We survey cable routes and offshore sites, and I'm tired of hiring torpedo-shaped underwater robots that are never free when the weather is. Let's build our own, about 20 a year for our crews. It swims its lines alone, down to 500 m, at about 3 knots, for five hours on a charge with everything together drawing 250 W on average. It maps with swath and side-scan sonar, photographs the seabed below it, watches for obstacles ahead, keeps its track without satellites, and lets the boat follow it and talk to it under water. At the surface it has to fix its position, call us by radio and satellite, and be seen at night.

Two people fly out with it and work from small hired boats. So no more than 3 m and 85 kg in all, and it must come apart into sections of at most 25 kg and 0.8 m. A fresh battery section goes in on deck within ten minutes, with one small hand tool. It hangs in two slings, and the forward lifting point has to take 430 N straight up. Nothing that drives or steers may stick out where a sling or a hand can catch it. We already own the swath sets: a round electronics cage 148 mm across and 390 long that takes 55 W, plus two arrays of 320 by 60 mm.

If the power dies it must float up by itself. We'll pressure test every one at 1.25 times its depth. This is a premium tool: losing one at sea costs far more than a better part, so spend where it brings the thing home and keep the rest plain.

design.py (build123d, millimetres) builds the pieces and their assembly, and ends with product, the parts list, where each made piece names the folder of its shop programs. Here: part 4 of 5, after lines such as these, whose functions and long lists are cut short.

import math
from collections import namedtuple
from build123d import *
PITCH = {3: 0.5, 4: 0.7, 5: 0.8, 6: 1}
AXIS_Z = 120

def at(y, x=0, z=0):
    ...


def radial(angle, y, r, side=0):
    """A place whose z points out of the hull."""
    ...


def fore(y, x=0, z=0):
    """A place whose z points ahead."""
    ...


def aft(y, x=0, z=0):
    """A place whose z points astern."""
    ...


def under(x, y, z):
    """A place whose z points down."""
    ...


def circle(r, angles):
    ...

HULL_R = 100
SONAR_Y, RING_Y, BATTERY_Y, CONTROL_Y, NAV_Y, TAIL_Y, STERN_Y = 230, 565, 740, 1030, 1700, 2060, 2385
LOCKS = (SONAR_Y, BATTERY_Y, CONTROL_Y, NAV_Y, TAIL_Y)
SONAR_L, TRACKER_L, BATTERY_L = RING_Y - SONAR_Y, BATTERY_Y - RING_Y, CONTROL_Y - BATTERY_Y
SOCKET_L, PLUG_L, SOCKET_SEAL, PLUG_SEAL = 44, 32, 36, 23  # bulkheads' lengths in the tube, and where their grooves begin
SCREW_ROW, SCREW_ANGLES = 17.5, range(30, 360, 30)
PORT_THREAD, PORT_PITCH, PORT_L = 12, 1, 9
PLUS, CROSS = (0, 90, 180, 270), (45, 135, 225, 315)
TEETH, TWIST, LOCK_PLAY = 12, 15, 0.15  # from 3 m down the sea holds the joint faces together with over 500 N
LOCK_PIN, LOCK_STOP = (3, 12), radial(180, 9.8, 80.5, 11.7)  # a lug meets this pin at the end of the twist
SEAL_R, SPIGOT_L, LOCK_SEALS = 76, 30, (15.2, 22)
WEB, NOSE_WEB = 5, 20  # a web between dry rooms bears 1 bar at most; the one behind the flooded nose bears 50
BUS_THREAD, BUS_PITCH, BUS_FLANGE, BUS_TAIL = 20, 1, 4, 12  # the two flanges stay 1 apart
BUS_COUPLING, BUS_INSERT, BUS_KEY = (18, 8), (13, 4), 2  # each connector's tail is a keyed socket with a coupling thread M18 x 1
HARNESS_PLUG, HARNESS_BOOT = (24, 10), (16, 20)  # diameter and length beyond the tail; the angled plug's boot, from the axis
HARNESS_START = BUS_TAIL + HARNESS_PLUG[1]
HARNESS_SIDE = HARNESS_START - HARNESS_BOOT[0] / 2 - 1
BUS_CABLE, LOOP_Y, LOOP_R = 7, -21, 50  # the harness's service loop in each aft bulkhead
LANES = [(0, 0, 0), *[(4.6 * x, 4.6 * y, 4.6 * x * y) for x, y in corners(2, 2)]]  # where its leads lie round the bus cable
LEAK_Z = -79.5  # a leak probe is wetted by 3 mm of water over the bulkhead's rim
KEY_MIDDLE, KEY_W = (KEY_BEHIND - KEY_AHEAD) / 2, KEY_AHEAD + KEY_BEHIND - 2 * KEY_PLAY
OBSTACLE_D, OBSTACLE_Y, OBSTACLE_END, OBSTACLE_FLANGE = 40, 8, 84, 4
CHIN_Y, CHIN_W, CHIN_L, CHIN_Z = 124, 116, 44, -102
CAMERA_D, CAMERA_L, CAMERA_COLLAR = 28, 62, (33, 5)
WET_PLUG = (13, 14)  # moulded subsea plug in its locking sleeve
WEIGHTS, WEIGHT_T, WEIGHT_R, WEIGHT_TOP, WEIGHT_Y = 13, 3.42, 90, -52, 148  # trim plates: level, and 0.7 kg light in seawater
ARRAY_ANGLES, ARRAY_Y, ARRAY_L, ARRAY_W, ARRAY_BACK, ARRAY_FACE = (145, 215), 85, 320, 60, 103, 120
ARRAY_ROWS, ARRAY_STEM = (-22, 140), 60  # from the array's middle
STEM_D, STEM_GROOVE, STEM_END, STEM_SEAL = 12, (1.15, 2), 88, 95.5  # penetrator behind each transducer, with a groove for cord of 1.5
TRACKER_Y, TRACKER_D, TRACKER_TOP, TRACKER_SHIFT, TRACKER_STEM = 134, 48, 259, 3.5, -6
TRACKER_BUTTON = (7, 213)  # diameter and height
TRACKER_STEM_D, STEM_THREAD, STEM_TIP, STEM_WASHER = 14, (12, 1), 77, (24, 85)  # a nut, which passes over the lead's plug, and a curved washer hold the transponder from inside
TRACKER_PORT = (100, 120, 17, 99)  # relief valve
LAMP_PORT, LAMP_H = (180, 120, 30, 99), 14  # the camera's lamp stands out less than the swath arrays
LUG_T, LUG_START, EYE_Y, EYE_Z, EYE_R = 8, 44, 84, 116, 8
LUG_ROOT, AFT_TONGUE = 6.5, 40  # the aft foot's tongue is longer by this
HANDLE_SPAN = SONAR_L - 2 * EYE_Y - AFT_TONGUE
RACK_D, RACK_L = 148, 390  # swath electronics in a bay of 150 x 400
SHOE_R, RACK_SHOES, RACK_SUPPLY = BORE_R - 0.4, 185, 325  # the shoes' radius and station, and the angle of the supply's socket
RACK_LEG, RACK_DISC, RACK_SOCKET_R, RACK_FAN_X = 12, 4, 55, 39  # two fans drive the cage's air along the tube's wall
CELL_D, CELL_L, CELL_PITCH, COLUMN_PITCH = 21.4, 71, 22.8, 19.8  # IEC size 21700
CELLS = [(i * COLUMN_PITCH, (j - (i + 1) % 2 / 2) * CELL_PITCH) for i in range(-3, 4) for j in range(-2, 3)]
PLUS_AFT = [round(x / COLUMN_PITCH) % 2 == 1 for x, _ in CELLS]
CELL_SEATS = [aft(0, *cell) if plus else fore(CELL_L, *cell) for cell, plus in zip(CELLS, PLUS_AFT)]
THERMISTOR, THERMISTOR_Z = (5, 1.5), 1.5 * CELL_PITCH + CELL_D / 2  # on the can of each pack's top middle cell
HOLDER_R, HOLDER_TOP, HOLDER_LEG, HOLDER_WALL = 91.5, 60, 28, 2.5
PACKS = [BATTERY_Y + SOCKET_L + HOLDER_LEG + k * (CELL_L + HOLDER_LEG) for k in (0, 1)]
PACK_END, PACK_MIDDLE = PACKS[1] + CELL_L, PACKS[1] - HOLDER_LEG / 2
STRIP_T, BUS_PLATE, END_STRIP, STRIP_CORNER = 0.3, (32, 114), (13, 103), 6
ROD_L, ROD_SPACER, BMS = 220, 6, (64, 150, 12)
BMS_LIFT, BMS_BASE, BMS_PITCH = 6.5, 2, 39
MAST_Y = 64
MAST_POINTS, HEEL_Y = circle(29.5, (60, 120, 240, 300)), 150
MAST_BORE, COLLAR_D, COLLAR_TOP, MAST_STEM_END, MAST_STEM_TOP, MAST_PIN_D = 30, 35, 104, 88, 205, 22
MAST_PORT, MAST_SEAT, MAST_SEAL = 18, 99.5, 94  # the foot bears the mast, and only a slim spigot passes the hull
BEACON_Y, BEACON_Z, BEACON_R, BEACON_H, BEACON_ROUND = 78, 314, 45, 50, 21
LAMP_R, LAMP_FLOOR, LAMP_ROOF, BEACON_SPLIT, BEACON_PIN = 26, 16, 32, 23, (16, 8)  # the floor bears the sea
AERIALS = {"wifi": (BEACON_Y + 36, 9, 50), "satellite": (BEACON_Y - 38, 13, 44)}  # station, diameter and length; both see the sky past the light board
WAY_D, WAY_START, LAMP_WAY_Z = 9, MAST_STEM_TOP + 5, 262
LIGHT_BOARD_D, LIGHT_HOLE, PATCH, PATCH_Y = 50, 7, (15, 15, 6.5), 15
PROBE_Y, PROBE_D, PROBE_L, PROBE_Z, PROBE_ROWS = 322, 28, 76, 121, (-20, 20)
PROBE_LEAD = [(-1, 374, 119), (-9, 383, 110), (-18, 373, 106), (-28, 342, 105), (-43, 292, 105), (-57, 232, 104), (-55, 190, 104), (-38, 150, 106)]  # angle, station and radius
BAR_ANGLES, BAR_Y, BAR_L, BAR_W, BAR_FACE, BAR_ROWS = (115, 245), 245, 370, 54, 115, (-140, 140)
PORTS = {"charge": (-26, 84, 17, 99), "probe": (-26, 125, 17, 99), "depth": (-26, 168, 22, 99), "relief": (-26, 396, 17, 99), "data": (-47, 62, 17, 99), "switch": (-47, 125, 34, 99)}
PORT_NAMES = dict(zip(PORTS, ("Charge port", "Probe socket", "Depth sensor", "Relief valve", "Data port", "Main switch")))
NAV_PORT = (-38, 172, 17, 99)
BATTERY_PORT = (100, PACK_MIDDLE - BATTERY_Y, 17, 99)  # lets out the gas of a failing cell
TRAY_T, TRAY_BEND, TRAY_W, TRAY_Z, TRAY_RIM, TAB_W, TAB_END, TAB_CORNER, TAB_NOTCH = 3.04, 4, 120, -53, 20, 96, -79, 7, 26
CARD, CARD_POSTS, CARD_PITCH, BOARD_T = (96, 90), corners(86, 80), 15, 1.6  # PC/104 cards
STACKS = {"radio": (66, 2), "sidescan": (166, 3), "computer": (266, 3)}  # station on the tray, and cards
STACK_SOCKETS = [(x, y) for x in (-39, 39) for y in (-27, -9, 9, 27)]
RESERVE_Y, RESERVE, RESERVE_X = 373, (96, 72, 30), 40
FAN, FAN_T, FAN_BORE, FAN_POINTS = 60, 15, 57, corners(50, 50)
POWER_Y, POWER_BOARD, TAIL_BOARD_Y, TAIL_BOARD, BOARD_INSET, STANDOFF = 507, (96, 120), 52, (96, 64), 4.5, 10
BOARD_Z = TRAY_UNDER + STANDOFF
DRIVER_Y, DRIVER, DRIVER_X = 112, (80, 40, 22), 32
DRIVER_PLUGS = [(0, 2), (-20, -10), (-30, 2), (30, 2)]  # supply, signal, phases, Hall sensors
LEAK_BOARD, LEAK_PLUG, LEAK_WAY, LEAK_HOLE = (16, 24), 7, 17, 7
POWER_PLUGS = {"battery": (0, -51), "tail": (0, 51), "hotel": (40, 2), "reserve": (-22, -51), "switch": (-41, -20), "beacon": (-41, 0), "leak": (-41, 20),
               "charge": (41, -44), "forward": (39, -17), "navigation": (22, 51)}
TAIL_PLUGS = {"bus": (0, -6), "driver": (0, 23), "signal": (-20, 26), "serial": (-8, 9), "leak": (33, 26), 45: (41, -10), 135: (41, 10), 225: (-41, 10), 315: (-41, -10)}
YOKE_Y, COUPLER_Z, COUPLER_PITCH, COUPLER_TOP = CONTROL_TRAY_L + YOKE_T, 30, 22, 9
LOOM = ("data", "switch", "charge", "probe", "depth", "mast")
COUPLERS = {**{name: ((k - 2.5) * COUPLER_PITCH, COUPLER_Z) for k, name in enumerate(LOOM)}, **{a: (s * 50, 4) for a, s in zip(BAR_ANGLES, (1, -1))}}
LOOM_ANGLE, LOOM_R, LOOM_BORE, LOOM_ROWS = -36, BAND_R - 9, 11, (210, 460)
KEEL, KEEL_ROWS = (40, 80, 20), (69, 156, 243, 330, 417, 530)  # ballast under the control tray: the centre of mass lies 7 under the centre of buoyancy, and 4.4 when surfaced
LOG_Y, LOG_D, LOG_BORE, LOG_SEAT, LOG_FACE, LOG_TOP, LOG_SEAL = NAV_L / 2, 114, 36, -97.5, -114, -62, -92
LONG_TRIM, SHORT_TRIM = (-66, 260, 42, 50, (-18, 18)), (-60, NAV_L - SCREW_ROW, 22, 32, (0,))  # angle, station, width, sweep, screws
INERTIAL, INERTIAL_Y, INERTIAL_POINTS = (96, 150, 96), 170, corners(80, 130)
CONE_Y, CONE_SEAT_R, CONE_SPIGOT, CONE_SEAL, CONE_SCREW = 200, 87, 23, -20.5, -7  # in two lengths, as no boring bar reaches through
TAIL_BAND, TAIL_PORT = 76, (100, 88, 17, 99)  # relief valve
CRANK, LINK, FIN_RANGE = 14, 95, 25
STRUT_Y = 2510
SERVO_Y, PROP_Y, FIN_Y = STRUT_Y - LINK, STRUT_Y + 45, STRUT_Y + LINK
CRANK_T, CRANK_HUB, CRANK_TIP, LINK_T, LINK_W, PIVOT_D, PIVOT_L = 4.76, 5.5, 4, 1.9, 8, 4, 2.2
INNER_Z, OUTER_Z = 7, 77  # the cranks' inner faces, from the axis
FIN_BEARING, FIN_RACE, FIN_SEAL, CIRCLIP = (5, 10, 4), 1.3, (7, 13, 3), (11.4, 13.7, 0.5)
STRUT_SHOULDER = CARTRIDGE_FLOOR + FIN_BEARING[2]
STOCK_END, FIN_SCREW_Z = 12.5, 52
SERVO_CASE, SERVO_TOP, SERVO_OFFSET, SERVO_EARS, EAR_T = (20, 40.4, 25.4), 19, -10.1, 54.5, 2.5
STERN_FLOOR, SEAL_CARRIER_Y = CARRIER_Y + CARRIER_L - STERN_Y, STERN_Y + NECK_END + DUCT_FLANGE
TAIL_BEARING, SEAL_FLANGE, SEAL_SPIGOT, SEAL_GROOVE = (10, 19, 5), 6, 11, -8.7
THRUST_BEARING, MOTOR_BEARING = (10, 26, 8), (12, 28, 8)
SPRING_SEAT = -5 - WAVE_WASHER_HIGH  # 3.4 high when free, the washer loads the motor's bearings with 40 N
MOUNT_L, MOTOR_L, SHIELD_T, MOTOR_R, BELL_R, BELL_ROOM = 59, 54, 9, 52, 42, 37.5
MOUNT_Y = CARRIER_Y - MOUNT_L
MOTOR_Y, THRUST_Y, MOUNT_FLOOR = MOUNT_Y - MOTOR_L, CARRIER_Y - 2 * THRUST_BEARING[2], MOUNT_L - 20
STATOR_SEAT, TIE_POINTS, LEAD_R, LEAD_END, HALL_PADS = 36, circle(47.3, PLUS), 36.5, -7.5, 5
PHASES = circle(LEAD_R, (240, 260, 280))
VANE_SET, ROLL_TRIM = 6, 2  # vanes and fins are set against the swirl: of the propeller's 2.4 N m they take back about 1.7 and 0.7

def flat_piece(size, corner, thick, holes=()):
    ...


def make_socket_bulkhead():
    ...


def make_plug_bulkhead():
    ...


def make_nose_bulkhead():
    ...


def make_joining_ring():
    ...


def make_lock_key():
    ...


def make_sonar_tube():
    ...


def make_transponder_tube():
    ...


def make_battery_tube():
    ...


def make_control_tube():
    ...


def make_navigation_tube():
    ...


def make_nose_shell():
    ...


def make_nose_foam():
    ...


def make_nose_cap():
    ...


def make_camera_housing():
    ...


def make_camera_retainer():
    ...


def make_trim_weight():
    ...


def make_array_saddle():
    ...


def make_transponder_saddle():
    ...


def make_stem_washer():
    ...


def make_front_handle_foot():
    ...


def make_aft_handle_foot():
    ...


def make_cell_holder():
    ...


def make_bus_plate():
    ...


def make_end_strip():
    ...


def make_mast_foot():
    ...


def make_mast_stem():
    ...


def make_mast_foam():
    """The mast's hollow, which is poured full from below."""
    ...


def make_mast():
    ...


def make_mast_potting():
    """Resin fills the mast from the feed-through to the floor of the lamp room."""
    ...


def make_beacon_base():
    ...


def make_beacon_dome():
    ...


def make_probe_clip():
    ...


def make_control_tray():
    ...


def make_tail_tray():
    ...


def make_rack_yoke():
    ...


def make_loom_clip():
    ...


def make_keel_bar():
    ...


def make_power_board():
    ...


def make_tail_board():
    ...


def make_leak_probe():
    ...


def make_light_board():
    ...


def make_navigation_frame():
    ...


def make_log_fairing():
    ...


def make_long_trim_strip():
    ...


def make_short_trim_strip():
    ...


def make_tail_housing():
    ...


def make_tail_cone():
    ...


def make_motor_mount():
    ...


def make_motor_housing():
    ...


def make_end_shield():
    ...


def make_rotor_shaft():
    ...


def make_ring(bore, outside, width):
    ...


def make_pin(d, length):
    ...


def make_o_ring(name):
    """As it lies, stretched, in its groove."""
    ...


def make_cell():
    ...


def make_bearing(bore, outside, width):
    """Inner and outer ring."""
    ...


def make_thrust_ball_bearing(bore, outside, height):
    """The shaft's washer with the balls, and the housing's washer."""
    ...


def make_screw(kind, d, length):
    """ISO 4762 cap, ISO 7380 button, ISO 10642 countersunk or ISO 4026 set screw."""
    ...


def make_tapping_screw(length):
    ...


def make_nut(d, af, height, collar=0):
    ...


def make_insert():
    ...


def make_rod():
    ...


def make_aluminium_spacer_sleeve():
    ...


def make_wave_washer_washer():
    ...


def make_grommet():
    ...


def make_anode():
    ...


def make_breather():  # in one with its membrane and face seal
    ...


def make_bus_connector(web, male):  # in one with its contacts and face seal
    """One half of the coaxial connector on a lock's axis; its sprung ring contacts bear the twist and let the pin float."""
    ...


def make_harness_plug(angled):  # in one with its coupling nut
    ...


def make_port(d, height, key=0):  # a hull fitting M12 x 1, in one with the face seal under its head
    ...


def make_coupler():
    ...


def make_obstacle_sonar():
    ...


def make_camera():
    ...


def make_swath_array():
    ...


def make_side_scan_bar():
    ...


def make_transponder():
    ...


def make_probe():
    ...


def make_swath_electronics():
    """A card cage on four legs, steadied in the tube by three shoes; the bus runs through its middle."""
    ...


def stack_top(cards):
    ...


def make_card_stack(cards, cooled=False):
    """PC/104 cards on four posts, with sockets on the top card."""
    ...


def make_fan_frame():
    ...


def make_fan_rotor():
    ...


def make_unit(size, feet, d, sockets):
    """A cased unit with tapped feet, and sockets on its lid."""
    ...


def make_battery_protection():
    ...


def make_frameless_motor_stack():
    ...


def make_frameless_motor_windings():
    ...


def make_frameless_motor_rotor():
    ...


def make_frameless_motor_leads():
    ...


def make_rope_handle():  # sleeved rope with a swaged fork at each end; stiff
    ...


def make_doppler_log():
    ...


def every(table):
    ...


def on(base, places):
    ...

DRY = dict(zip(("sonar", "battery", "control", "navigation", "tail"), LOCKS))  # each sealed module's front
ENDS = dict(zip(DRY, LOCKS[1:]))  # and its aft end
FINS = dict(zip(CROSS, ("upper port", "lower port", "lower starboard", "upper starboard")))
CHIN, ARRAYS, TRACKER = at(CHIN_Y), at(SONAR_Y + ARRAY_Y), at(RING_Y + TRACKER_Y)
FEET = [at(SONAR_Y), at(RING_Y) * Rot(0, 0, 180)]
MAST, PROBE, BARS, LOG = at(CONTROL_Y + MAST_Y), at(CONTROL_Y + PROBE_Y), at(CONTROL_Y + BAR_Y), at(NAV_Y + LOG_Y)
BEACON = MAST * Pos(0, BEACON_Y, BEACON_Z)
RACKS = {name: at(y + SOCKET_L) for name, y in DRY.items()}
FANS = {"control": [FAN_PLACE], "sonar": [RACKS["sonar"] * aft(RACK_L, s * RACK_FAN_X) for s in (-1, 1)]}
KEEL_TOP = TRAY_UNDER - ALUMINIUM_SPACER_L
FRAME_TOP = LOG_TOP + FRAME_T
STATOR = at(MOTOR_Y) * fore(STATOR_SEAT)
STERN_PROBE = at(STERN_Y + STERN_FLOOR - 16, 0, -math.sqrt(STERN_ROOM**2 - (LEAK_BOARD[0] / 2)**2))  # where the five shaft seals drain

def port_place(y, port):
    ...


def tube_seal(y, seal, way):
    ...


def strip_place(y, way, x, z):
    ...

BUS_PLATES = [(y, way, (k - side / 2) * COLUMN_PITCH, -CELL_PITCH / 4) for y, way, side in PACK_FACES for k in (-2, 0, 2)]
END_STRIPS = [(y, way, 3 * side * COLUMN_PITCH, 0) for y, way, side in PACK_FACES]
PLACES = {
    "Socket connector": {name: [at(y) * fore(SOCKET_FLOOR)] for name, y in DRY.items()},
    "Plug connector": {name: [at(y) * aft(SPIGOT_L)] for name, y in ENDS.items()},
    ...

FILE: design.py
SCREWS = {
    "Hull screw": ("countersunk", 3, 10), "Anode screw": ("countersunk", 3, 10), "Key screw": ("countersunk", 3, 8), "Cap screw": ("cap", 4, 20), "Cage screw": ("cap", 5, 25),
    "Array screw": ("cap", 3, 16), "Saddle screw": ("button", 3, 10), "Handle screw": ("button", 6, 16), "Fork screw": ("button", 6, 20), "Tray screw": ("cap", 5, 12),
    "Weight screw": ("cap", 5, 50), "Unit screw": ("button", 3, 8), "Board screw": ("button", 3, 6), "Fan screw": ("button", 4, 20), "Mast screw": ("button", 4, 16),
    "Probe screw": ("countersunk", 3, 12), "Frame screw": ("cap", 5, 18), "Inertial screw": ("cap", 5, 20), "Log screw": ("cap", 5, 16), "Fairing screw": ("cap", 3, 12),
    "Long strip screw": ("button", 3, 6), "Short strip screw": ("button", 3, 12), "Stern screw": ("cap", 4, 8), "Servo screw": ("cap", 3, 8), "Carrier screw": ("cap", 4, 100),
    "Plate screw": ("button", 3, 8), "Coupling screw": ("set", 5, 8), "Motor screw": ("cap", 4, 70), "Duct screw": ("button", 4, 16), "Propeller screw": ("button", 4, 10), "Fin screw": ("set", 3, 16),
    "Eye screw": ("button", 3, 8), "Keel screw": ("button", 4, 20), "Stem screw": ("button", 4, 16), "Sleeve screw": ("button", 3, 8), "Yoke screw": ("button", 4, 10),
    "Cone screw": ("countersunk", 3, 10), "Pad screw": ("countersunk", 4, 10),
}
TAPPING = {"Housing screw": 19, "Retainer screw": 9.5, "Protection screw": 9.5, "Spider screw": 19, "Cover screw": 13}


def screws(name):
    screw = make_screw(*SCREWS[name]) if name in SCREWS else make_tapping_screw(TAPPING[name])
    return copies(screw, PLACES[name])


def copies(piece, places):
    return [place * piece for place in every(places)]


# ================================================================ cables
def cable(d, colour, base, *points):
    """A cable on the hull that runs straight between points and rounds each corner; a point's fourth number is the diameter of a thicker cable that it is laced to there."""
    sizes, points = [p[3] if len(p) > 3 else d for p in points], [(base * Pos(*p[:3])).position for p in points]
    ways = [(b - a).normalized() for a, b in zip(points, points[1:])]
    stops = [(points[0], ways[0])]
    for corner, size, before, after in zip(points[1:], sizes[1:], ways, ways[1:]):
        back = 3.3 * size * math.tan(math.radians(before.get_angle(after)) / 2)
        stops += [(corner - before * back, before), (corner + after * back, after)]
    return {"d": d, "finish": f"{colour} rubber", "through": [["hull", list(p), list(way)] for p, way in stops + [(points[-1], ways[-1])]]}


def slack_cable(d, colour, base, *points):
    """A cable that hangs in one curve through its points."""
    points = [(base * Pos(*p)).position for p in points]
    ways = [(b - a).normalized() for a, b in zip(points[:1] + points, points[1:] + points[-1:])]
    return {"d": d, "finish": f"{colour} rubber", "through": [["hull", list(p), list(way)] for p, way in zip(points, ways)]}


def spot(angle, y, r):
    return tuple(radial(angle, y, r).position)


def above(point, z):
    return (point[0], point[1], z)


def jumper(d, colour, base, start, end, z):
    return cable(d, colour, base, start, above(start, z), above(end, z), end)


def stack_plug(name, k):
    return (STACK_SOCKETS[k][0], STACKS[name][0] + STACK_SOCKETS[k][1], TRAY_Z + stack_top(STACKS[name][1]) + 2)


def power_plug(name):
    return (POWER_PLUGS[name][0], POWER_Y + POWER_PLUGS[name][1], BOARD_Z + BOARD_T)


def tail_plug(name):
    return (TAIL_PLUGS[name][0], TAIL_BOARD_Y + TAIL_PLUGS[name][1], BOARD_Z + BOARD_T)


def hull_lead(d, colour, name, *points):
    """From a fitting of the control tube, past the yoke, and back into its coupler."""
    x, z = COUPLERS[name]
    return cable(d, colour, RACKS["control"], *points, (x, points[-1][1], z), (x, YOKE_Y + COUPLER_TOP - 4, z))


def rack_lead(d, colour, name, plug, height=COUPLER_Z):
    """From a coupler to its unit on the tray."""
    x, z = COUPLERS[name]
    return cable(d, colour, RACKS["control"], (x, YOKE_Y - PORT_L - 2, z), (x, YOKE_Y - 35, z), above(plug, height), plug)


def control_tube_cables():
    turn, (first, last), leads = YOKE_Y + 26, LOOM_ROWS, []
    for name, (side, lift) in zip(LOOM, circle(3.6, range(0, 360, 72)) + [(0, 0)]):
        angle, y, _, seat = PORTS.get(name, (0, MAST_Y, 0, MAST_STEM_END + PORT_L - 5))
        d = 4 if name == "mast" else 3
        run = [tuple(radial(LOOM_ANGLE, station, LOOM_R + lift, side).position) for station in (first - 25, last + 25)]
        leads.append(hull_lead(d, "grey", name, *[spot(angle, y - SOCKET_L, seat - PORT_L - k * d) for k in (0, 4)], *run, *[(COUPLERS[name][0], station, COUPLER_Z + 28) for station in (turn - 50, turn)]))
    y = BAR_Y - SOCKET_L
    return leads + [hull_lead(3, "black", a, *[spot(a, *point) for point in ((y, STEM_END), (y, 76), (last - 25, LOOM_R), (last + 25, LOOM_R), (turn, 78))]) for a in BAR_ANGLES]

def aft_lead(d, colour, name, lane, *points):
    """From its last point a lead runs aft, once round the service loop, and into the harness's plug. The loop lets the bulkhead stand 150 clear of the mouth."""
    (x, y, z), joint, plug = LANES[lane], ENDS[name] - DRY[name] - SOCKET_L, SPIGOT_L - WEB - HARNESS_SIDE
    loop = [(-LOOP_R, LOOP_Y, 0), (-LOOP_R, LOOP_Y / 2, -LOOP_R), (LOOP_R, plug / 2, -LOOP_R), (LOOP_R, plug, 0), (HARNESS_BOOT[1] - x, plug, 0)]
    return cable(d, colour, RACKS[name], *points, (points[-1][0], joint + y + LOOP_Y, points[-1][2]), *[(x + a, joint + y + b, z + c, BUS_CABLE) for a, b, c in loop])


def nose_cables():
    end = SONAR_Y + SPIGOT_L - NOSE_WEB - HARNESS_START
    return [cable(4, "black", at(0), (0, OBSTACLE_END + WET_PLUG[1], 0), (0, end, 0)), cable(4, "black", at(0), (0, CHIN_Y, CHIN_Z + CAMERA_L + WET_PLUG[1]), (0, CHIN_Y, -5.5), (0, end, -5.5))]


def sonar_cables():
    rack, y, beacon = RACKS["sonar"], ARRAY_Y + ARRAY_STEM - SOCKET_L, SONAR_L + TRACKER_Y + TRACKER_STEM - SOCKET_L
    lamp = SONAR_L + LAMP_PORT[1] - SOCKET_L
    run = [(y, STEM_END), (y, 77.5), (RACK_L + 20, 77.5), (RACK_L + 20, RACK_SOCKET_R), (RACK_L + 2, RACK_SOCKET_R)]
    return [aft_lead(BUS_CABLE, "orange", "sonar", 0, (0, HARNESS_START, 0)),
            aft_lead(4, "black", "sonar", 1, spot(RACK_SUPPLY, RACK_L + 2, RACK_SOCKET_R)),
            aft_lead(2, "black", "sonar", 3, spot(180, lamp, LAMP_PORT[3] - PORT_L), spot(180, lamp, 76), (-62, lamp + 13, -40), (-62, lamp + 13, 38)),
            cable(4, "black", rack, (0, beacon, STEM_TIP), (0, beacon, RACK_SOCKET_R), (0, RACK_L + 2, RACK_SOCKET_R)),
            *[cable(3, "black", rack, *[spot(a, *point) for point in run]) for a in ARRAY_ANGLES],
            *[cable(1.2, "red", fan, (0, -FAN / 2, FAN_T / 2), (0, -FAN / 2 - 8, FAN_T / 2), (0, -FAN / 2 - 8, 0)) for fan in FANS["sonar"]]]


def battery_cables():
    lid = HOLDER_TOP + BMS_LIFT
    z = lid + BMS[2] / 2
    leads = [aft_lead(BUS_CABLE, "orange", "battery", 0, (HARNESS_BOOT[1], HARNESS_SIDE, 0), (53.5, HARNESS_SIDE, 0), (53.5, HARNESS_SIDE, 65)),
             aft_lead(6, "red", "battery", 1, (-6, PACK_MIDDLE + BMS[1] / 2 - BATTERY_Y - SOCKET_L, z)),
             cable(4, "red", at(0), *[(x, y + way * STRIP_T, 0) for y, way, x, _ in END_STRIPS[1:3]]),
             *[cable(1.2, "white", at(y + CELL_L / 2), (0, 0, THERMISTOR_Z + THERMISTOR[1]), (0, 0, lid)) for y in PACKS]]
    for (y, way, x, _), colour in zip(END_STRIPS[::3], ("black", "red")):
        leads.append(cable(4, colour, at(0), (x, y + way * STRIP_T, 35), (x, y + way * 15, 35), (-26, y + way * 15, z), (-26, PACK_MIDDLE + way * BMS[1] / 2, z)))
    for y, way, x, _ in BUS_PLATES + END_STRIPS[1:2]:  # thirteen sense leads: with the two main leads, one for each node of the pack
        outer = (y - PACK_MIDDLE) * way > 0
        finish = [(0.4 * x, y + way * 6, z), (0.4 * x, PACK_MIDDLE + way * BMS[1] / 2, z)] if outer else [(0.4 * x, y + way * 6, lid)]
        leads.append(cable(1.2, "white", at(0), (x, y + way * STRIP_T, 35), (x, y + way * 6, 35), *finish))
    return leads


def control_cables():
    rack, fan = RACKS["control"], stack_plug("computer", 6)
    feed, out, spare, leak, forward, navigation = map(power_plug, ("battery", "tail", "reserve", "leak", "forward", "navigation"))
    angle, y, _, seat = PORTS["probe"]
    names, ahead, astern, switch = list(STACKS), stack_plug("computer", 5), stack_plug("computer", 3), COUPLERS["switch"][0]
    leads = [cable(BUS_CABLE, "orange", rack, (0, HARNESS_START, 0), (0, 60, 0), (0, 170, 45), above(feed, 45), feed),
             aft_lead(BUS_CABLE, "orange", "control", 0, out, above(out, 0)),
             cable(2, "red", rack, forward, above(forward, 0), (56, 450, 0), (56, 60, 0), (3, 35, -6), (3, HARNESS_START, -6)),
             aft_lead(2, "red", "control", 2, navigation, above(navigation, -6)),
             aft_lead(2, "white", "control", 3, leak, above(leak, -8), (-16, 570, -8)),
             cable(2, "white", rack, leak, above(leak, 0), (-56, 490, 0), (-56, 60, 0), (-3, 35, -6), (-3, HARNESS_START, -6)),
             cable(4, "green", rack, ahead, above(ahead, 28), (ahead[0], 130, 28), (6, 50, 0), (6, HARNESS_START, 0)),
             aft_lead(4, "green", "control", 1, astern, above(astern, 20), (-20, 420, 20), (-10, 570, 8)),
             cable(2, "grey", rack, (switch, YOKE_Y - PORT_L - 2, COUPLER_Z), (switch, YOKE_Y - 35, COUPLER_Z), (-62, 440, 12), (-62, 70, 12), (-7, 40, 0), (-7, HARNESS_START, 0)),
             *[jumper(4, "blue", rack, stack_plug(a, 7), stack_plug(b, 4), 16) for a, b in zip(names, names[1:])],
             jumper(4, "blue", rack, stack_plug("computer", 7), power_plug("hotel"), 8),
             *[jumper(2, colour, rack, (spare[0] + x, RESERVE_Y, TRAY_Z + RESERVE[2] + 2), (spare[0] + x, *spare[1:]), 2) for x, colour in ((-2.5, "red"), (0, "black"), (2.5, "blue"))],
             cable(1.2, "red", rack, (FAN / 2, fan[1], 14), above(fan, 14), fan),
             *[rack_lead(3, "grey", name, stack_plug("computer", k), COUPLER_Z + 4 * k) for k, name in enumerate(("data", "probe", "depth"))],
             rack_lead(3, "grey", "switch", power_plug("switch"), 18), rack_lead(3, "red", "charge", power_plug("charge"), 14),
             rack_lead(4, "black", "mast", stack_plug("radio", 4), 38), rack_lead(2, "red", "mast", power_plug("beacon"), 10),
             *[rack_lead(3, "black", a, stack_plug("sidescan", k), 26) for a, k in zip(BAR_ANGLES, (5, 1))],
             *control_tube_cables(),
             slack_cable(4, "black", at(CONTROL_Y), (0, PROBE_Y + PROBE_L / 2, PROBE_Z), *[spot(*point) for point in PROBE_LEAD], spot(angle, y, seat + 7))]
    for x, (y, _, length) in zip((-1.7, 1.7), AERIALS.values()):
        leads.append(cable(1.6, "black", MAST, (x, 0, MAST_STEM_END + PORT_L), (x, 0, WAY_START), (0, y, BEACON_Z - length - 5), (0, y, BEACON_Z - length - 1)))
    board = BEACON_Z + LAMP_FLOOR + BOARD_T
    lamps = [(0, BEACON_Y - 1, board + 11), (0, BEACON_Y - PATCH_Y, board + 11), (0, BEACON_Y - PATCH_Y, board)]
    patch = [(0, BEACON_Y + 1, board + 3), (0, BEACON_Y + PATCH_Y - PATCH[1] / 2, board + 3)]
    for x, colour, finish in ((-1, "red", lamps), (1, "black", patch)):
        leads.append(cable(1.6, colour, MAST, (0, 1.5 * x, MAST_STEM_END + PORT_L), (x, 0, WAY_START), (x, BEACON_Y, LAMP_WAY_Z + 5), *finish))
    return leads


def navigation_cables():
    rack, back, low = RACKS["navigation"], INERTIAL_Y + INERTIAL[1] / 2 + 2 - SOCKET_L, LOG_TOP - 14
    return [aft_lead(BUS_CABLE, "orange", "navigation", 0, (HARNESS_BOOT[1], HARNESS_SIDE, 0), (60, HARNESS_SIDE, 0)),
            aft_lead(4, "black", "navigation", 2, (0, back, FRAME_TOP + 38)),
            cable(4, "black", rack, (0, LOG_Y + LOG_BORE / 2 - 4 - SOCKET_L, low), (0, back + 30, low), (0, back + 30, FRAME_TOP + 20), (0, back, FRAME_TOP + 20))]


def service_loop(x, start, plug):
    """A fold over the tail's rack, which lets it be plugged while it is still outside the housing."""
    back = [(x, 120, 32), (x, 120, 10), above(plug, 10)] if plug[1] < DRIVER_Y - DRIVER[1] / 2 else [above(plug, 32)]
    return [(x, start, 58), (x, 12, 58), (x, 12, 32), *back, plug]


def tail_cables():
    rack, lid = RACKS["tail"], TRAY_Z + DRIVER[2] + 2
    motor, servo = MOTOR_Y - TAIL_Y - SOCKET_L, SERVO_Y + SERVO_OFFSET - SERVO_CASE[1] / 2 - TAIL_Y - SOCKET_L
    plugs = [(x, DRIVER_Y + y, lid) for x, y in DRIVER_PLUGS]
    leads = [cable(BUS_CABLE, "orange", rack, (0, HARNESS_START, 0), above(tail_plug("bus"), 0), tail_plug("bus")),
             cable(2, "white", rack, (-6, HARNESS_START, 0), above(tail_plug("serial"), 0), tail_plug("serial")),
             jumper(5, "red", rack, tail_plug("driver"), plugs[0], 2), jumper(3, "white", rack, tail_plug("signal"), plugs[1], -4),
             cable(3, "grey", rack, (LEAD_R, motor + HALL_PADS, 0), (LEAD_R, motor - 22, 0), *service_loop(30, motor - 22, plugs[3]))]
    for k, (x, z) in enumerate(PHASES):
        pin, turn = (plugs[2][0] + 3 * (1 - k), *plugs[2][1:]), motor - 24 + 3 * k
        leads.append(cable(2, "black", rack, (x, motor + LEAD_END, z), (x, turn, z), *service_loop(pin[0], turn, pin)))
    for a, past, x in zip(CROSS, (60, 100, 260, 300), (39, 44, -44, -39)):
        leads.append(cable(2, "red", rack, spot(a, servo, 43.3), spot(a, servo - 35, 43.3), spot(a, motor + 64, 60), spot(past, motor - 18, 60), *service_loop(x, motor - 18, tail_plug(a))))
    _, y, z = (rack.inverse() * STERN_PROBE * Pos(0, -LEAK_PLUG, BOARD_T)).position
    run = [(0, y, z), (0, y, z + 4.5), spot(180, servo - 5, 45), spot(180, servo - 35, 45), spot(180, motor + 66, 60), spot(125, motor - 15, 64), spot(90, motor - 15, 64)]
    return leads + [cable(1.2, "white", rack, *run, *service_loop(35, motor - 15, tail_plug("leak")))]


def leak_cables():
    """Each probe is wired to the connector of its own bulkhead."""
    z, face, web, tail = LEAK_Z + LEAK_PLUG, -PLUG_L - BOARD_T, SPIGOT_L - WEB - 2, -BUS_COUPLING[0] / 2
    ways = {name: 8 if name == "sonar" else LEAK_WAY for name in RACKS}
    ahead = [cable(1.2, "white", RACKS[name], (0, BOARD_T, z), (0, y, z), (0, y, -40), (0, 2, -20), (0, 2, tail)) for name, y in ways.items()]
    return ahead + [cable(1.2, "white", at(y), (0, face, z), (0, face - 4.5, z), (0, face - 4.5, -30), (0, web, -30), (0, web, tail)) for y in ENDS.values()]


# ================================================================ order of assembly
AHEAD, ASTERN, UP, DOWN = [0, -1, 0], [0, 1, 0], [0, 0, 1], [0, 0, -1]


def outward(angle):
    return list(spot(angle, 0, 1))


def put(names, way=None, travel=60, **more):
    return {"put": [names] if isinstance(names, str) else names, **({"from": way, "travel": travel} if way else {}), **more}


def numbered(name, first, last):
    return [f"{name}-{k}" for k in range(first, last + 1)]


def fit(name, key=None, travel=30):
    """One step for each copy of a small part, or for those under one key."""
    table = PLACES[name] if key is not None else {None: every(PLACES[name])}
    rows = [(k, place) for k, places in table.items() for place in places]
    return [put(f"{name}-{n}", list(place.z_axis.direction), travel) for n, (k, place) in enumerate(rows, 1) if k == key]


def aside(name, steps, way, travel=60, **more):
    return [{"group": name, "steps": steps}, put(f"@{name}", way, travel, **more)]


def sealed(copy, ring, way):
    """A piece gets its O-ring, and goes in with it."""
    return aside(f"sealed {copy}", [put(copy), put(ring, [-v for v in way], 45)], way)


def front_bulkhead(name):
    k = list(DRY).index(name) + 1
    return [put(f"Socket bulkhead-{k}"), *fit("Stop pin", name), put(f"Tube O-ring-{k}", ASTERN), *fit("Socket connector", name), *fit("Breather", name), *fit("Leak probe", name),
            *fit("Harness plug", name), *fit("Angled harness plug", name)]


def hull_screws(y):
    return [*fit("Hull screw", y), *fit("Anode", y), *fit("Anode screw", y)]


def lock_rings(y):
    k = LOCKS.index(y)
    return [put(ring, ASTERN) for ring in numbered("Lock O-ring", 2 * k + 1, 2 * k + 2)]


def close_module(name):
    """The harness's loop reaches out of the mouth, and is plugged into the bulkhead before this goes in."""
    k = list(ENDS).index(name) + 1
    steps = [put(f"Plug bulkhead-{k}"), *lock_rings(ENDS[name]), *fit("Plug connector", name), put(f"Tube O-ring-{k + len(LOCKS)}", AHEAD), *fit("Leak probe", ENDS[name]),
             *fit("Angled harness plug", ENDS[name])]
    return [*aside(f"{name} plug", steps, ASTERN), *hull_screws(ENDS[name] - SCREW_ROW)]


def ballast():
    return [*fit("Keel spacer"), put(numbered("Keel bar", 1, len(KEEL_ROWS)), DOWN), *fit("Keel screw")]


def nose_steps():
    return [put("Nose shell-1"), put("Nose foam-1", in_place="poured"), put("Nose cap-1", AHEAD), put("Obstacle sonar-1", ASTERN, 240), *fit("Cap screw"), put("Camera housing-1", DOWN), *fit("Housing screw"),
            put("Camera-1", DOWN, 80), put("Camera window-1", DOWN), put("Camera retainer-1", DOWN), *fit("Retainer screw"),
            *fit("Weight insert", travel=90), *[put(plate, ASTERN, 90) for plate in numbered("Trim weight", 1, WEIGHTS)], *fit("Weight screw", travel=90),
            *aside("nose plug", [put("Nose bulkhead-1"), *lock_rings(SONAR_Y), *fit("Nose connector"), *fit("Nose harness plug")], ASTERN), *hull_screws(SONAR_Y - SCREW_ROW)]


def sonar_steps():
    """The transducers' leads are plugged in at the cage's aft face before the module is closed."""
    return [*front_bulkhead("sonar"), put("Swath electronics-1", ASTERN), *fit("Cage screw"), *[put([f"Fan frame-{k}", f"Fan rotor-{k}"], ASTERN) for k in (2, 3)], *fit("Fan screw", "sonar"),
            put("Sonar tube-1", ASTERN, 450), *hull_screws(SONAR_Y + SCREW_ROW),
            put("Array saddle-1", DOWN), *[step for k, a in enumerate(ARRAY_ANGLES, 1) for step in sealed(f"Swath array-{k}", f"Stem O-ring-{k}", outward(a))], *fit("Array screw", "sonar"),
            *aside("joining ring", [put("Joining ring-1"), put("Tube O-ring-10", AHEAD), put("Tube O-ring-11", ASTERN)], ASTERN, 160), *hull_screws(RING_Y - SCREW_ROW),
            put("Transponder tube-1", ASTERN, 120), *hull_screws(RING_Y + SCREW_ROW),
            put("Transponder saddle-1", UP), *fit("Sleeve screw", travel=110), *aside("transponder", [put(["Transponder-1", "Transponder button-1"]), put("Transponder O-ring-1", DOWN)], UP, 125),
            put("Stem washer-1", DOWN, 16), put("Stem nut-1", DOWN, 12), put("Relief valve-4", outward(TRACKER_PORT[0])), put("Seabed lamp-1", DOWN), *close_module("sonar"),
            put(["Front handle foot-1", "Aft handle foot-1"], UP), *fit("Handle screw"), *fit("Eye screw"), put("Rope handle-1", UP), *fit("Fork screw")]


def battery_steps():
    steps = [*front_bulkhead("battery"), *fit("Battery rod")]
    for k in (0, 1):
        faces = [put(numbered("Bus plate", 3 * face + 1, 3 * face + 3) + [f"End strip-{face + 1}"], way) for face, way in ((2 * k, AHEAD), (2 * k + 1, ASTERN))]
        cells = [put([f"Cell-{n}" for n, plus in enumerate(PLUS_AFT, k * len(CELLS) + 1) if plus == (way == AHEAD)], way, 110) for way in (AHEAD, ASTERN)]
        steps += aside(f"pack {k + 1}", [put(f"Cell holder-{k + 1}"), *cells, *faces, put(f"Thermistor-{k + 1}", UP)], ASTERN, 220)
    return [*steps, *fit("Rod spacer"), *fit("Rod nut"), put("Battery protection-1", UP), *fit("Protection screw"),
            put("Battery tube-1", ASTERN, 270), *hull_screws(BATTERY_Y + SCREW_ROW), put("Relief valve-3", outward(BATTERY_PORT[0])), *close_module("battery")]


def control_steps():
    """Rack and tube are wired apart. The tube's leads run aft in clips, and are plugged into the yoke through the aft mouth."""
    units = ["Radio unit-1", "Side-scan electronics-1", "Computer-1", "Reserve battery-1"]
    rack = [put("Control tray-1"), *fit("Grommet", "control"), put(numbered("Standoff", 1, 4), DOWN), *ballast(), put(units, UP), *fit("Unit screw", "control"),
            put(["Fan frame-1", "Fan rotor-1"], UP), *fit("Fan screw", "control"), put("Power board-1", UP), *fit("Board screw", "control"),
            put("Rack yoke-1", ASTERN), *fit("Yoke screw"), *fit("Lead coupler"), *fit("Mast coupler")]
    mast = [put("Mast stem-1"), put("Mast O-ring-1", DOWN), put("Mast feed-through-1", DOWN), put("Mast foot-1", UP, 125), *fit("Stem screw"),
            *aside("blade", [put("Mast-1"), put("Mast foam-1", in_place="poured")], UP, 125), put("Heel pin-1", DOWN),
            put(["Wireless aerial-1", "Satellite aerial-1"], UP, 80), put("Beacon base-1", UP), put("Mast potting-1", in_place="poured"),
            put("Light board-1", UP), put("Positioning aerial-1", UP), put("Beacon dome-1", UP)]
    hull = [put("Control tube-1"), put("Loom clip-1", AHEAD, 280), put(numbered("Loom clip", 2, 4), ASTERN, 200),
            *aside("mast", mast, UP), *fit("Mast screw"), *[put(f"{PORT_NAMES[name]}-1", outward(port[0])) for name, port in PORTS.items()],
            *[step for k, a in enumerate(BAR_ANGLES, 1) for step in sealed(f"Side-scan bar-{k}", f"Stem O-ring-{k + 2}", outward(a))], *fit("Array screw", "control"),
            *aside("probe", [put("Probe clip-1"), put("Sound speed probe-1", UP), *fit("Probe screw")], UP), *fit("Saddle screw")]
    return [*hull, *aside("control chassis", [*front_bulkhead("control"), *aside("control rack", rack, ASTERN), *fit("Tray screw", "control")], AHEAD, 640),
            *hull_screws(CONTROL_Y + SCREW_ROW), *close_module("control")]


def navigation_steps():
    return [*front_bulkhead("navigation"), *aside("inertial frame", [put("Navigation frame-1"), put("Inertial unit-1", UP), *fit("Inertial screw")], ASTERN), *fit("Frame screw"),
            put("Navigation tube-1", ASTERN, 270), *hull_screws(NAV_Y + SCREW_ROW), *aside("log", [put("Doppler log-1"), put("Log O-ring-1", UP), *fit("Log dowel")], DOWN, 70), *fit("Log screw"),
            *close_module("navigation"), put("Log fairing-1", DOWN, 120), *fit("Fairing screw"), put("Relief valve-2", outward(NAV_PORT[0])),
            put("Long trim strip-1", outward(LONG_TRIM[0])), *fit("Long strip screw"), put("Short trim strip-1", outward(SHORT_TRIM[0])), *fit("Short strip screw")]


def bearing(name, k):
    return [f"{name} inner-{k}", f"{name} outer-{k}"]


def cranked(shaft, k, angle):
    """A shaft gets its outer crank, and goes in through the duct."""
    return aside(f"cranked {shaft}", [put(shaft), put(f"Crank-{k}", outward(angle)), *fit("Cross pin", k)], outward(angle), 100)


def cartridge_steps(k, angle):
    bushed = [put(f"Seal cartridge-{k}"), put(f"Cartridge bush-{k}", outward(angle + 180)), put(f"Cartridge O-ring-{k}", outward(angle + 180))]
    return [*aside(f"cartridge {k}", bushed, outward(angle)), put(bearing("Strut bearing", k), outward(angle))]


def tail_steps():
    fins = list(enumerate(CROSS, 1))
    carrier = [put("Servo carrier-1"), *[put([f"Servo case-{k}", f"Servo output-{k}"], outward(a)) for k, a in fins], *fit("Servo screw"), put(numbered("Link", 1, 4), ASTERN),
               put(numbered("Crank", 1, 4), ASTERN), *fit("Pivot screw", "inner", 40)]
    shaft = [put("Propeller shaft-1"), put(bearing("Thrust bearing", 2), AHEAD), put(bearing("Thrust bearing", 1), AHEAD), put("Shaft nut-1", AHEAD), put("Motor mount-1", AHEAD, 80),
             put("Bearing plate-1", ASTERN, 210), *fit("Plate screw", "bearing")]
    rotor = [put("Rotor shaft-1"), put("Motor rotor-1", AHEAD), put(bearing("Motor bearing", 1), AHEAD), put(bearing("Motor bearing", 2), ASTERN)]
    motor = [put("Motor housing-1"), put(["Motor stator-1", "Motor windings-1", "Motor leads-1"], AHEAD), *aside("rotor", rotor, AHEAD, 80), put("Wave washer-1", AHEAD), put("End shield-1", AHEAD)]
    seal = [put("Seal carrier-1"), put("Carrier O-ring-1", AHEAD), put(bearing("Tail bearing", 1), AHEAD)]
    drive = [put("Stern housing-1"), put("Leak probe-10", AHEAD, 100), *fit("Duct dowel"), *fit("Anode", STERN_Y), *fit("Anode screw", STERN_Y),
             put("Stern O-ring-2", AHEAD), put("Stern O-ring-1", AHEAD), *aside("servo core", carrier, AHEAD, 180), *aside("shaft line", shaft, AHEAD, 230),
             *fit("Carrier screw", travel=150), put("Coupling-1", AHEAD), *aside("motor", motor, AHEAD), *fit("Motor screw", travel=80), *fit("Coupling screw", travel=45),
             *[step for k, a in fins for step in cartridge_steps(k, a)], *fit("Seal gland"), *fit("Strut shaft seal"), *fit("Circlip")]
    # The cross pins of the inner cranks are driven through the neck's open end, before the seal carrier shuts it.
    drive += [*aside("duct", [put("Duct-1"), *fit("Steady bush"), *fit("Bush", "duct")], ASTERN, 90), *fit("Pad screw"),
              *[step for k, a in fins for step in cranked(f"Strut shaft-{k}", k + 4, a) + fit("Cross pin", k)],
              *aside("seal carrier", seal, ASTERN, 120), *fit("Duct screw"), *[put(f"{name}-1", ASTERN) for name in ("Inner propeller seal", "Backing ring", "Propeller seal", "Seal plate")], *fit("Plate screw", "seal"),
              *aside("propeller", [put("Propeller-1"), put("Propeller hub-1", AHEAD)], ASTERN, 100), *fit("Propeller washer"), *fit("Propeller screw"),
              *aside("spider", [put("Tail spider-1"), *fit("Bush", "spider")], ASTERN, 80), *fit("Spider screw"),
              *[step for k, a in fins for step in [put(f"Fin-{k}", ASTERN), *cranked(f"Fin stock-{k}", k + 8, a)]], *fit("Fin screw", travel=70),
              *[put(f"Link-{k + 4}", outward(a)) for k, a in fins], *fit("Pivot screw", "outer"), *[put(f"Link cover-{k}", outward(a)) for k, a in fins], *fit("Cover screw")]
    rack = [put("Tail tray-1"), *fit("Grommet", "tail"), put(numbered("Standoff", 5, 8), DOWN), put("Motor driver-1", UP), *fit("Unit screw", "tail"),
            put("Tail board-1", UP), *fit("Board screw", "tail")]
    chassis = [*front_bulkhead("tail"), *aside("tail rack", rack, ASTERN), *fit("Tray screw", "tail")]
    return [put("Tail housing-1"), *sealed("Tail cone-1", "Cone O-ring-1", ASTERN), *fit("Cone screw"), *aside("drive", drive, ASTERN, 160), *fit("Stern screw"),
            *aside("tail chassis", chassis, AHEAD, 200), *hull_screws(TAIL_Y + SCREW_ROW), put("Relief valve-5", outward(TAIL_PORT[0]))]


def order():
    modules = (("battery", battery_steps, AHEAD), ("sonar", sonar_steps, AHEAD), ("nose", nose_steps, AHEAD), ("navigation", navigation_steps, ASTERN), ("propulsion", tail_steps, ASTERN))
    joined = [step for name, steps, way in modules for step in aside(f"{name} module", steps(), way, 130, turn={"at": [0, 0, AXIS_Z], "axis": way, "angle": -TWIST})]
    return [*control_steps(), *joined, put(numbered("Lock key", 1, len(LOCKS)), UP), *fit("Key screw")]


# ================================================================ what moves
def fin_bodies(k, name):
    return {f"{name} fin": [f"Fin-{k}", f"Fin stock-{k}", f"Fin screw-{k}", f"Crank-{k + 8}", f"Cross pin-{k + 8}", f"Pivot screw-{k + 12}"],
            f"{name} outer link": [f"Link-{k + 4}"],
            f"{name} strut shaft": [f"Strut shaft-{k}", f"Strut bearing inner-{k}", *[f"{piece}-{n}" for piece in ("Crank", "Cross pin") for n in (k, k + 4)], f"Pivot screw-{k + 4}", f"Pivot screw-{k + 8}"],
            f"{name} inner link": [f"Link-{k}"],
            f"{name} servo": [f"Servo output-{k}", f"Pivot screw-{k}"]}


def pivot(angle, y, z, side=0):
    return {"at": list((at(y) * radial(angle, 0, z, side)).position), "axis": outward(angle)}


INNER_PIN, OUTER_PIN = (z + CRANK_T + PIVOT_L / 2 for z in (INNER_Z, OUTER_Z))


def fin_joints(angle, name):
    def hinge(body, base, *where, **more):
        return {"name": f"{name} {body}", "type": "hinge", "on": base, "moves": f"{name} {body}", **pivot(angle, *where), **more}

    return [hinge("fin", "hull", FIN_Y, FIN_SCREW_Z, range=[-FIN_RANGE, FIN_RANGE]), hinge("outer link", f"{name} fin", FIN_Y, OUTER_PIN, CRANK),
            hinge("strut shaft", "hull", STRUT_Y, STRUT_SHOULDER), hinge("inner link", f"{name} strut shaft", STRUT_Y, INNER_PIN, CRANK), hinge("servo", "hull", SERVO_Y, SERVO_TOP)]


def fin_loops(angle, name):
    return [{"between": [f"{name} outer link", f"{name} strut shaft"], **pivot(angle, STRUT_Y, OUTER_PIN, CRANK)},
            {"between": [f"{name} inner link", f"{name} servo"], **pivot(angle, SERVO_Y, INNER_PIN, CRANK)}]


def steer(turns, seconds, pitch=0, yaw=0, roll=0):
    """The propeller runs on while the four fins mix pitch, yaw and roll, each from -1 to 1, with the trim against its torque."""
    fins = {f"{name} fin": ROLL_TRIM + (FIN_RANGE - ROLL_TRIM) * (roll + pitch * (1 if a < 180 else -1) + yaw * (-1 if 90 < a < 270 else 1)) for a, name in FINS.items()}
    return {"move": {"propeller": 360 * turns, **fins}, "seconds": seconds, "steady": True}


def cell_welds():
    strips = [(f"Bus plate-{k}", y, x, COLUMN_PITCH) for k, (y, _, x, _) in enumerate(BUS_PLATES, 1)] + [(f"End strip-{k}", y, x, 1) for k, (y, _, x, _) in enumerate(END_STRIPS, 1)]
    return [[strip, f"Cell-{n + len(CELLS) * (y > PACK_MIDDLE)}", "weld"] for strip, y, x, reach in strips for n, cell in enumerate(CELLS, 1) if abs(cell[0] - x) < reach]


def thread_locks():
    """What turns, swings or hangs in the sling is set in locking compound."""
    pairs = [("Shaft nut-1", "Propeller shaft-1"), ("Propeller screw-1", "Propeller shaft-1"), ("Stem nut-1", "Transponder-1")]
    pairs += [(f"{screw}-{k}", piece) for screw, piece in (("Coupling screw", "Coupling-1"), ("Fork screw", "Rope handle-1")) for k in (1, 2)]
    pairs += [(f"{screw}-{k}", piece) for k in range(1, 5) for screw, piece in (("Fin screw", f"Fin stock-{k}"), ("Duct screw", "Stern housing-1"))]
    pairs += zip(numbered("Pivot screw", 1, 16), numbered("Servo output", 1, 4) + numbered("Crank", 1, 12))
    return [[screw, piece, "glue"] for screw, piece in pairs]


def made(material, finish, *names):
    return {name: {"folder": name.lower().replace(" ", "_"), "material": material, "finish": finish} for name in names}


def unit(bought, material, finish, grams, threads=()):
    return {"bought": bought, "material": material, "finish": finish, "grams": grams, **({"threads": list(threads)} if threads else {})}


def thread(d, length, pitch=None, male=False, place=Pos()):
    return {"male": male, "d": d, "pitch": pitch or PITCH[d], "from": list(place.position), "to": list((place * Pos(0, 0, -length)).position)}


def bus_threads(web):
    return [thread(BUS_THREAD, web, BUS_PITCH, True), thread(*BUS_COUPLING, BUS_PITCH, True, under(0, 0, -web - BUS_TAIL))]


def feet(points, d, length):
    return [thread(d, length, place=under(x, y, 0)) for x, y in points]


if __name__ == "__main__":
    motor_bearing, thrust_bearing = make_bearing(*MOTOR_BEARING), make_bearing(*THRUST_BEARING)
    tail_bearing, strut_bearing = make_bearing(*TAIL_BEARING), make_thrust_ball_bearing(*FIN_BEARING)
    motor_seats = [at(MOTOR_Y) * aft(y) for y in (-5, MOTOR_L - 10)]
    thrust_seats = [at(THRUST_Y) * aft(k * THRUST_BEARING[2]) for k in (0, 1)]
    tail_seat = at(SEAL_CARRIER_Y) * aft(-SEAL_SPIGOT)
    tube_seals = [tube_seal(y, SOCKET_SEAL, 1) for y in LOCKS] + [tube_seal(y, PLUG_SEAL, -1) for y in LOCKS[1:]] + [tube_seal(RING_Y, SOCKET_SEAL, -1), tube_seal(RING_Y, PLUG_SEAL, 1)]
    stacks = {name: RACKS["control"] * Pos(0, y, TRAY_Z) * make_card_stack(cards, name == "computer") for name, (y, cards) in STACKS.items()}
    aerials = {name: MAST * Pos(0, y, BEACON_Z - length - 1) * make_pin(d, length) for name, (y, d, length) in AERIALS.items()}
    ports = {name: port_place(CONTROL_Y, port) for name, port in PORTS.items()}
    valves = [ports["relief"], *map(port_place, (NAV_Y, BATTERY_Y, RING_Y, TAIL_Y), (NAV_PORT, BATTERY_PORT, TRACKER_PORT, TAIL_PORT))]
    reserve_feet, driver_feet = [(s * RESERVE_X, 0) for s in (-1, 1)], [(s * DRIVER_X, 0) for s in (-1, 1)]

    assembly = Compound(children=[
        at(CONTROL_Y) * make_control_tube(),  # Control tube-1
        at(SONAR_Y) * make_sonar_tube(),  # Sonar tube-1
        at(RING_Y) * make_transponder_tube(),  # Transponder tube-1
        at(BATTERY_Y) * make_battery_tube(),  # Battery tube-1
        at(NAV_Y) * make_navigation_tube(),  # Navigation tube-1
        at(TAIL_Y) * make_tail_housing(),  # Tail housing-1
        at(TAIL_Y) * make_tail_cone(),  # Tail cone-1
        tube_seal(TAIL_Y + CONE_Y, CONE_SEAL, 1) * make_o_ring("Cone O-ring"),  # Cone O-ring-1
        *screws("Cone screw"),  # Cone screw
        at(RING_Y) * make_joining_ring(),  # Joining ring-1
        *copies(make_socket_bulkhead(), map(at, LOCKS)),  # Socket bulkhead
        *copies(make_plug_bulkhead(), map(at, ENDS.values())),  # Plug bulkhead
        at(SONAR_Y) * make_nose_bulkhead(),  # Nose bulkhead-1
        *copies(make_lock_key(), [at(y + KEY_MIDDLE) for y in LOCKS]),  # Lock key
        *copies(make_pin(*LOCK_PIN), PLACES["Stop pin"]),  # Stop pin
        *copies(make_o_ring("Tube O-ring"), tube_seals),  # Tube O-ring
        *copies(make_o_ring("Lock O-ring"), [tube_seal(y, seal, 1) for y in LOCKS for seal in LOCK_SEALS]),  # Lock O-ring
        *copies(make_bus_connector(WEB, False), PLACES["Socket connector"]),  # Socket connector
        *copies(make_bus_connector(WEB, True), PLACES["Plug connector"]),  # Plug connector
        *copies(make_bus_connector(NOSE_WEB, True), PLACES["Nose connector"]),  # Nose connector
        *copies(make_harness_plug(False), PLACES["Harness plug"]),  # Harness plug
        *copies(make_harness_plug(True), PLACES["Angled harness plug"]),  # Angled harness plug
        *copies(make_harness_plug(False), PLACES["Nose harness plug"]),  # Nose harness plug
        *copies(make_breather(), PLACES["Breather"]),  # Breather
        *copies(make_leak_probe(), PLACES["Leak probe"]),  # Leak probe
        *copies(make_anode(), PLACES["Anode"]),  # Anode
        *screws("Hull screw"),  # Hull screw
        *screws("Anode screw"),  # Anode screw
        *screws("Key screw"),  # Key screw

        at(0) * make_nose_shell(),  # Nose shell-1
        at(0) * make_nose_foam(),  # Nose foam-1
        at(0) * make_nose_cap(),  # Nose cap-1
        at(0) * make_obstacle_sonar(),  # Obstacle sonar-1
        CHIN * make_camera_housing(),  # Camera housing-1
        CHIN * Pos(0, 0, CHIN_Z) * make_camera(),  # Camera-1
        CHIN * Pos(0, 0, CHIN_Z) * make_pin(21.8, 4),  # Camera window-1
        CHIN * under(0, 0, CHIN_Z) * make_camera_retainer(),  # Camera retainer-1

        *copies(make_trim_weight(), [at(WEIGHT_Y) * fore((k + 1) * WEIGHT_T) for k in range(WEIGHTS)]),  # Trim weight
        *copies(make_insert(), PLACES["Weight insert"]),  # Weight insert
        *screws("Weight screw"),  # Weight screw
        *screws("Cap screw"),  # Cap screw
        *screws("Housing screw"),  # Housing screw
        *screws("Retainer screw"),  # Retainer screw

        RACKS["sonar"] * make_swath_electronics(),  # Swath electronics-1
        ARRAYS * make_array_saddle(),  # Array saddle-1
        *copies(make_swath_array(), [ARRAYS * Rot(0, a, 0) for a in ARRAY_ANGLES]),  # Swath array
        *copies(make_o_ring("Stem O-ring"), PLACES["Stem O-ring"]),  # Stem O-ring
        TRACKER * make_transponder_saddle(),  # Transponder saddle-1
        TRACKER * Pos(0, TRACKER_SHIFT, 0) * make_transponder(),  # Transponder-1
        TRACKER * Pos(0, TRACKER_STEM, STEM_SEAL) * make_o_ring("Transponder O-ring"),  # Transponder O-ring-1
        TRACKER * fore(TRACKER_SHIFT - TRACKER_D / 2 + 2, 0, TRACKER_BUTTON[1]) * make_pin(TRACKER_BUTTON[0], 3),  # Transponder button-1
        TRACKER * Pos(0, TRACKER_STEM, 0) * make_stem_washer(),  # Stem washer-1
        TRACKER * under(0, TRACKER_STEM, STEM_WASHER[1]) * make_nut(STEM_THREAD[0], 18, 6),  # Stem nut-1
        port_place(RING_Y, LAMP_PORT) * make_port(LAMP_PORT[2], LAMP_H),  # Seabed lamp-1
        FEET[0] * make_front_handle_foot(),  # Front handle foot-1
        FEET[1] * Pos(0, AFT_TONGUE, 0) * make_aft_handle_foot(),  # Aft handle foot-1
        at(SONAR_Y + EYE_Y + HANDLE_SPAN / 2) * make_rope_handle(),  # Rope handle-1
        *screws("Cage screw"),  # Cage screw
        *screws("Array screw"),  # Array screw
        *screws("Saddle screw"),  # Saddle screw
        *screws("Sleeve screw"),  # Sleeve screw
        *screws("Handle screw"),  # Handle screw
        *screws("Eye screw"),  # Eye screw
        *screws("Fork screw"),  # Fork screw

        *copies(make_cell_holder(), map(at, PACKS)),  # Cell holder
        *copies(make_cell(), [at(y) * seat for y in PACKS for seat in CELL_SEATS]),  # Cell
        *copies(make_bus_plate(), [strip_place(*plate) for plate in BUS_PLATES]),  # Bus plate
        *copies(make_end_strip(), [strip_place(*strip) for strip in END_STRIPS]),  # End strip
        *copies(make_rod(), PLACES["Battery rod"]),  # Battery rod
        *copies(make_ring(5.3, 10, ROD_SPACER), PLACES["Rod spacer"]),  # Rod spacer
        *copies(make_nut(5, 8, 4.7, 1.5), PLACES["Rod nut"]),  # Rod nut
        *copies(make_pin(*THERMISTOR), [at(y + CELL_L / 2, 0, THERMISTOR_Z) for y in PACKS]),  # Thermistor
        at(PACK_MIDDLE, 0, HOLDER_TOP + BMS_LIFT) * make_battery_protection(),  # Battery protection-1
        *screws("Protection screw"),  # Protection screw

        RACKS["control"] * make_control_tray(),  # Control tray-1
        RACKS["control"] * fore(YOKE_Y) * make_rack_yoke(),  # Rack yoke-1
        *screws("Yoke screw"),  # Yoke screw
        *copies(make_coupler(), PLACES["Lead coupler"]),  # Lead coupler
        *copies(make_coupler(), PLACES["Mast coupler"]),  # Mast coupler
        *copies(make_loom_clip(), on(RACKS["control"], [radial(LOOM_ANGLE, y, 0) for y in LOOM_ROWS] + [radial(a, LOOM_ROWS[1], 0) for a in BAR_ANGLES])),  # Loom clip
        *copies(make_keel_bar(), [RACKS["control"] * Pos(0, y, KEEL_TOP) for y in KEEL_ROWS]),  # Keel bar
        *copies(make_aluminium_spacer_sleeve(), PLACES["Keel spacer"]),  # Keel spacer
        *screws("Keel screw"),  # Keel screw
        stacks["radio"],  # Radio unit-1
        stacks["sidescan"],  # Side-scan electronics-1
        stacks["computer"],  # Computer-1
        *copies(make_fan_frame(), FANS),  # Fan frame
        *copies(make_fan_rotor(), FANS),  # Fan rotor
        RACKS["control"] * Pos(0, RESERVE_Y, TRAY_Z) * make_unit(RESERVE, reserve_feet, 3, [Pos(POWER_PLUGS["reserve"][0], 0, RESERVE[2])]),  # Reserve battery-1
        RACKS["control"] * Pos(0, POWER_Y, BOARD_Z) * make_power_board(),  # Power board-1
        *copies(make_ring(3, 4.2, STANDOFF), PLACES["Standoff"]),  # Standoff
        *copies(make_grommet(), PLACES["Grommet"]),  # Grommet
        MAST * make_mast_foot(),  # Mast foot-1
        MAST * make_mast_stem(),  # Mast stem-1
        MAST * make_mast(),  # Mast-1
        MAST * make_mast_foam(),  # Mast foam-1
        MAST * make_mast_potting(),  # Mast potting-1
        MAST * Pos(0, 0, MAST_SEAL + STEM_GROOVE[1] / 2) * make_o_ring("Mast O-ring"),  # Mast O-ring-1
        MAST * under(0, 0, MAST_STEM_END) * make_port(16, 5),  # Mast feed-through-1
        MAST * Pos(0, HEEL_Y, HULL_R - 4) * make_pin(4, 16),  # Heel pin-1
        aerials["wifi"],  # Wireless aerial-1
        aerials["satellite"],  # Satellite aerial-1
        BEACON * make_beacon_base(),  # Beacon base-1
        BEACON * make_beacon_dome(),  # Beacon dome-1
        BEACON * Pos(0, 0, LAMP_FLOOR) * make_light_board(),  # Light board-1
        BEACON * Pos(0, PATCH_Y, LAMP_FLOOR + BOARD_T) * flat_piece(PATCH[:2], 1, PATCH[2]),  # Positioning aerial-1
        ports["charge"] * make_port(PORTS["charge"][2], 3, 5),  # Charge port-1
        ports["data"] * make_port(PORTS["data"][2], 3, 5),  # Data port-1
        ports["probe"] * make_port(PORTS["probe"][2], 10),  # Probe socket-1
        ports["depth"] * make_port(PORTS["depth"][2], 3, 4),  # Depth sensor-1
        ports["switch"] * make_port(PORTS["switch"][2], 5),  # Main switch-1
        *copies(make_port(NAV_PORT[2], 2.5, 5), valves),  # Relief valve
        PROBE * make_probe_clip(),  # Probe clip-1
        PROBE * Pos(0, 0, PROBE_Z) * make_probe(),  # Sound speed probe-1
        *copies(make_side_scan_bar(), [BARS * Rot(0, a, 0) for a in BAR_ANGLES]),  # Side-scan bar
        *screws("Tray screw"),  # Tray screw
        *screws("Unit screw"),  # Unit screw
        *screws("Board screw"),  # Board screw
        *screws("Fan screw"),  # Fan screw
        *screws("Mast screw"),  # Mast screw
        *screws("Stem screw"),  # Stem screw
        *screws("Probe screw"),  # Probe screw

        RACKS["navigation"] * make_navigation_frame(),  # Navigation frame-1
        at(NAV_Y + INERTIAL_Y, 0, FRAME_TOP) * make_unit(INERTIAL, INERTIAL_POINTS, 5, [aft(INERTIAL[1] / 2, 0, z) for z in (20, 38)]),  # Inertial unit-1
        LOG * make_doppler_log(),  # Doppler log-1
        LOG * Pos(0, 0, LOG_SEAL) * make_o_ring("Log O-ring"),  # Log O-ring-1
        *copies(make_pin(5, 16), PLACES["Log dowel"]),  # Log dowel
        LOG * make_log_fairing(),  # Log fairing-1
        at(NAV_Y) * radial(*LONG_TRIM[:2], 0) * make_long_trim_strip(),  # Long trim strip-1
        at(NAV_Y) * radial(*SHORT_TRIM[:2], 0) * make_short_trim_strip(),  # Short trim strip-1
        *screws("Frame screw"),  # Frame screw
        *screws("Inertial screw"),  # Inertial screw
        *screws("Log screw"),  # Log screw
        *screws("Fairing screw"),  # Fairing screw
        *screws("Long strip screw"),  # Long strip screw
        *screws("Short strip screw"),  # Short strip screw

        RACKS["tail"] * make_tail_tray(),  # Tail tray-1
        RACKS["tail"] * Pos(0, TAIL_BOARD_Y, BOARD_Z) * make_tail_board(),  # Tail board-1
        RACKS["tail"] * Pos(0, DRIVER_Y, TRAY_Z) * make_unit(DRIVER, driver_feet, 3, [Pos(x, y, DRIVER[2]) for x, y in DRIVER_PLUGS]),  # Motor driver-1
        at(MOTOR_Y) * make_end_shield(),  # End shield-1
        at(MOTOR_Y) * make_motor_housing(),  # Motor housing-1
        STATOR * make_frameless_motor_stack(),  # Motor stator-1
        STATOR * make_frameless_motor_windings(),  # Motor windings-1
        STATOR * make_frameless_motor_leads(),  # Motor leads-1
        STATOR * make_frameless_motor_rotor(),  # Motor rotor-1
        at(MOTOR_Y) * make_rotor_shaft(),  # Rotor shaft-1
        *copies(motor_bearing[0], motor_seats),  # Motor bearing inner
        *copies(motor_bearing[1], motor_seats),  # Motor bearing outer
        at(MOTOR_Y) * aft(SPRING_SEAT) * make_wave_washer_washer(),  # Wave washer-1
        at(MOUNT_Y) * make_motor_mount(),  # Motor mount-1
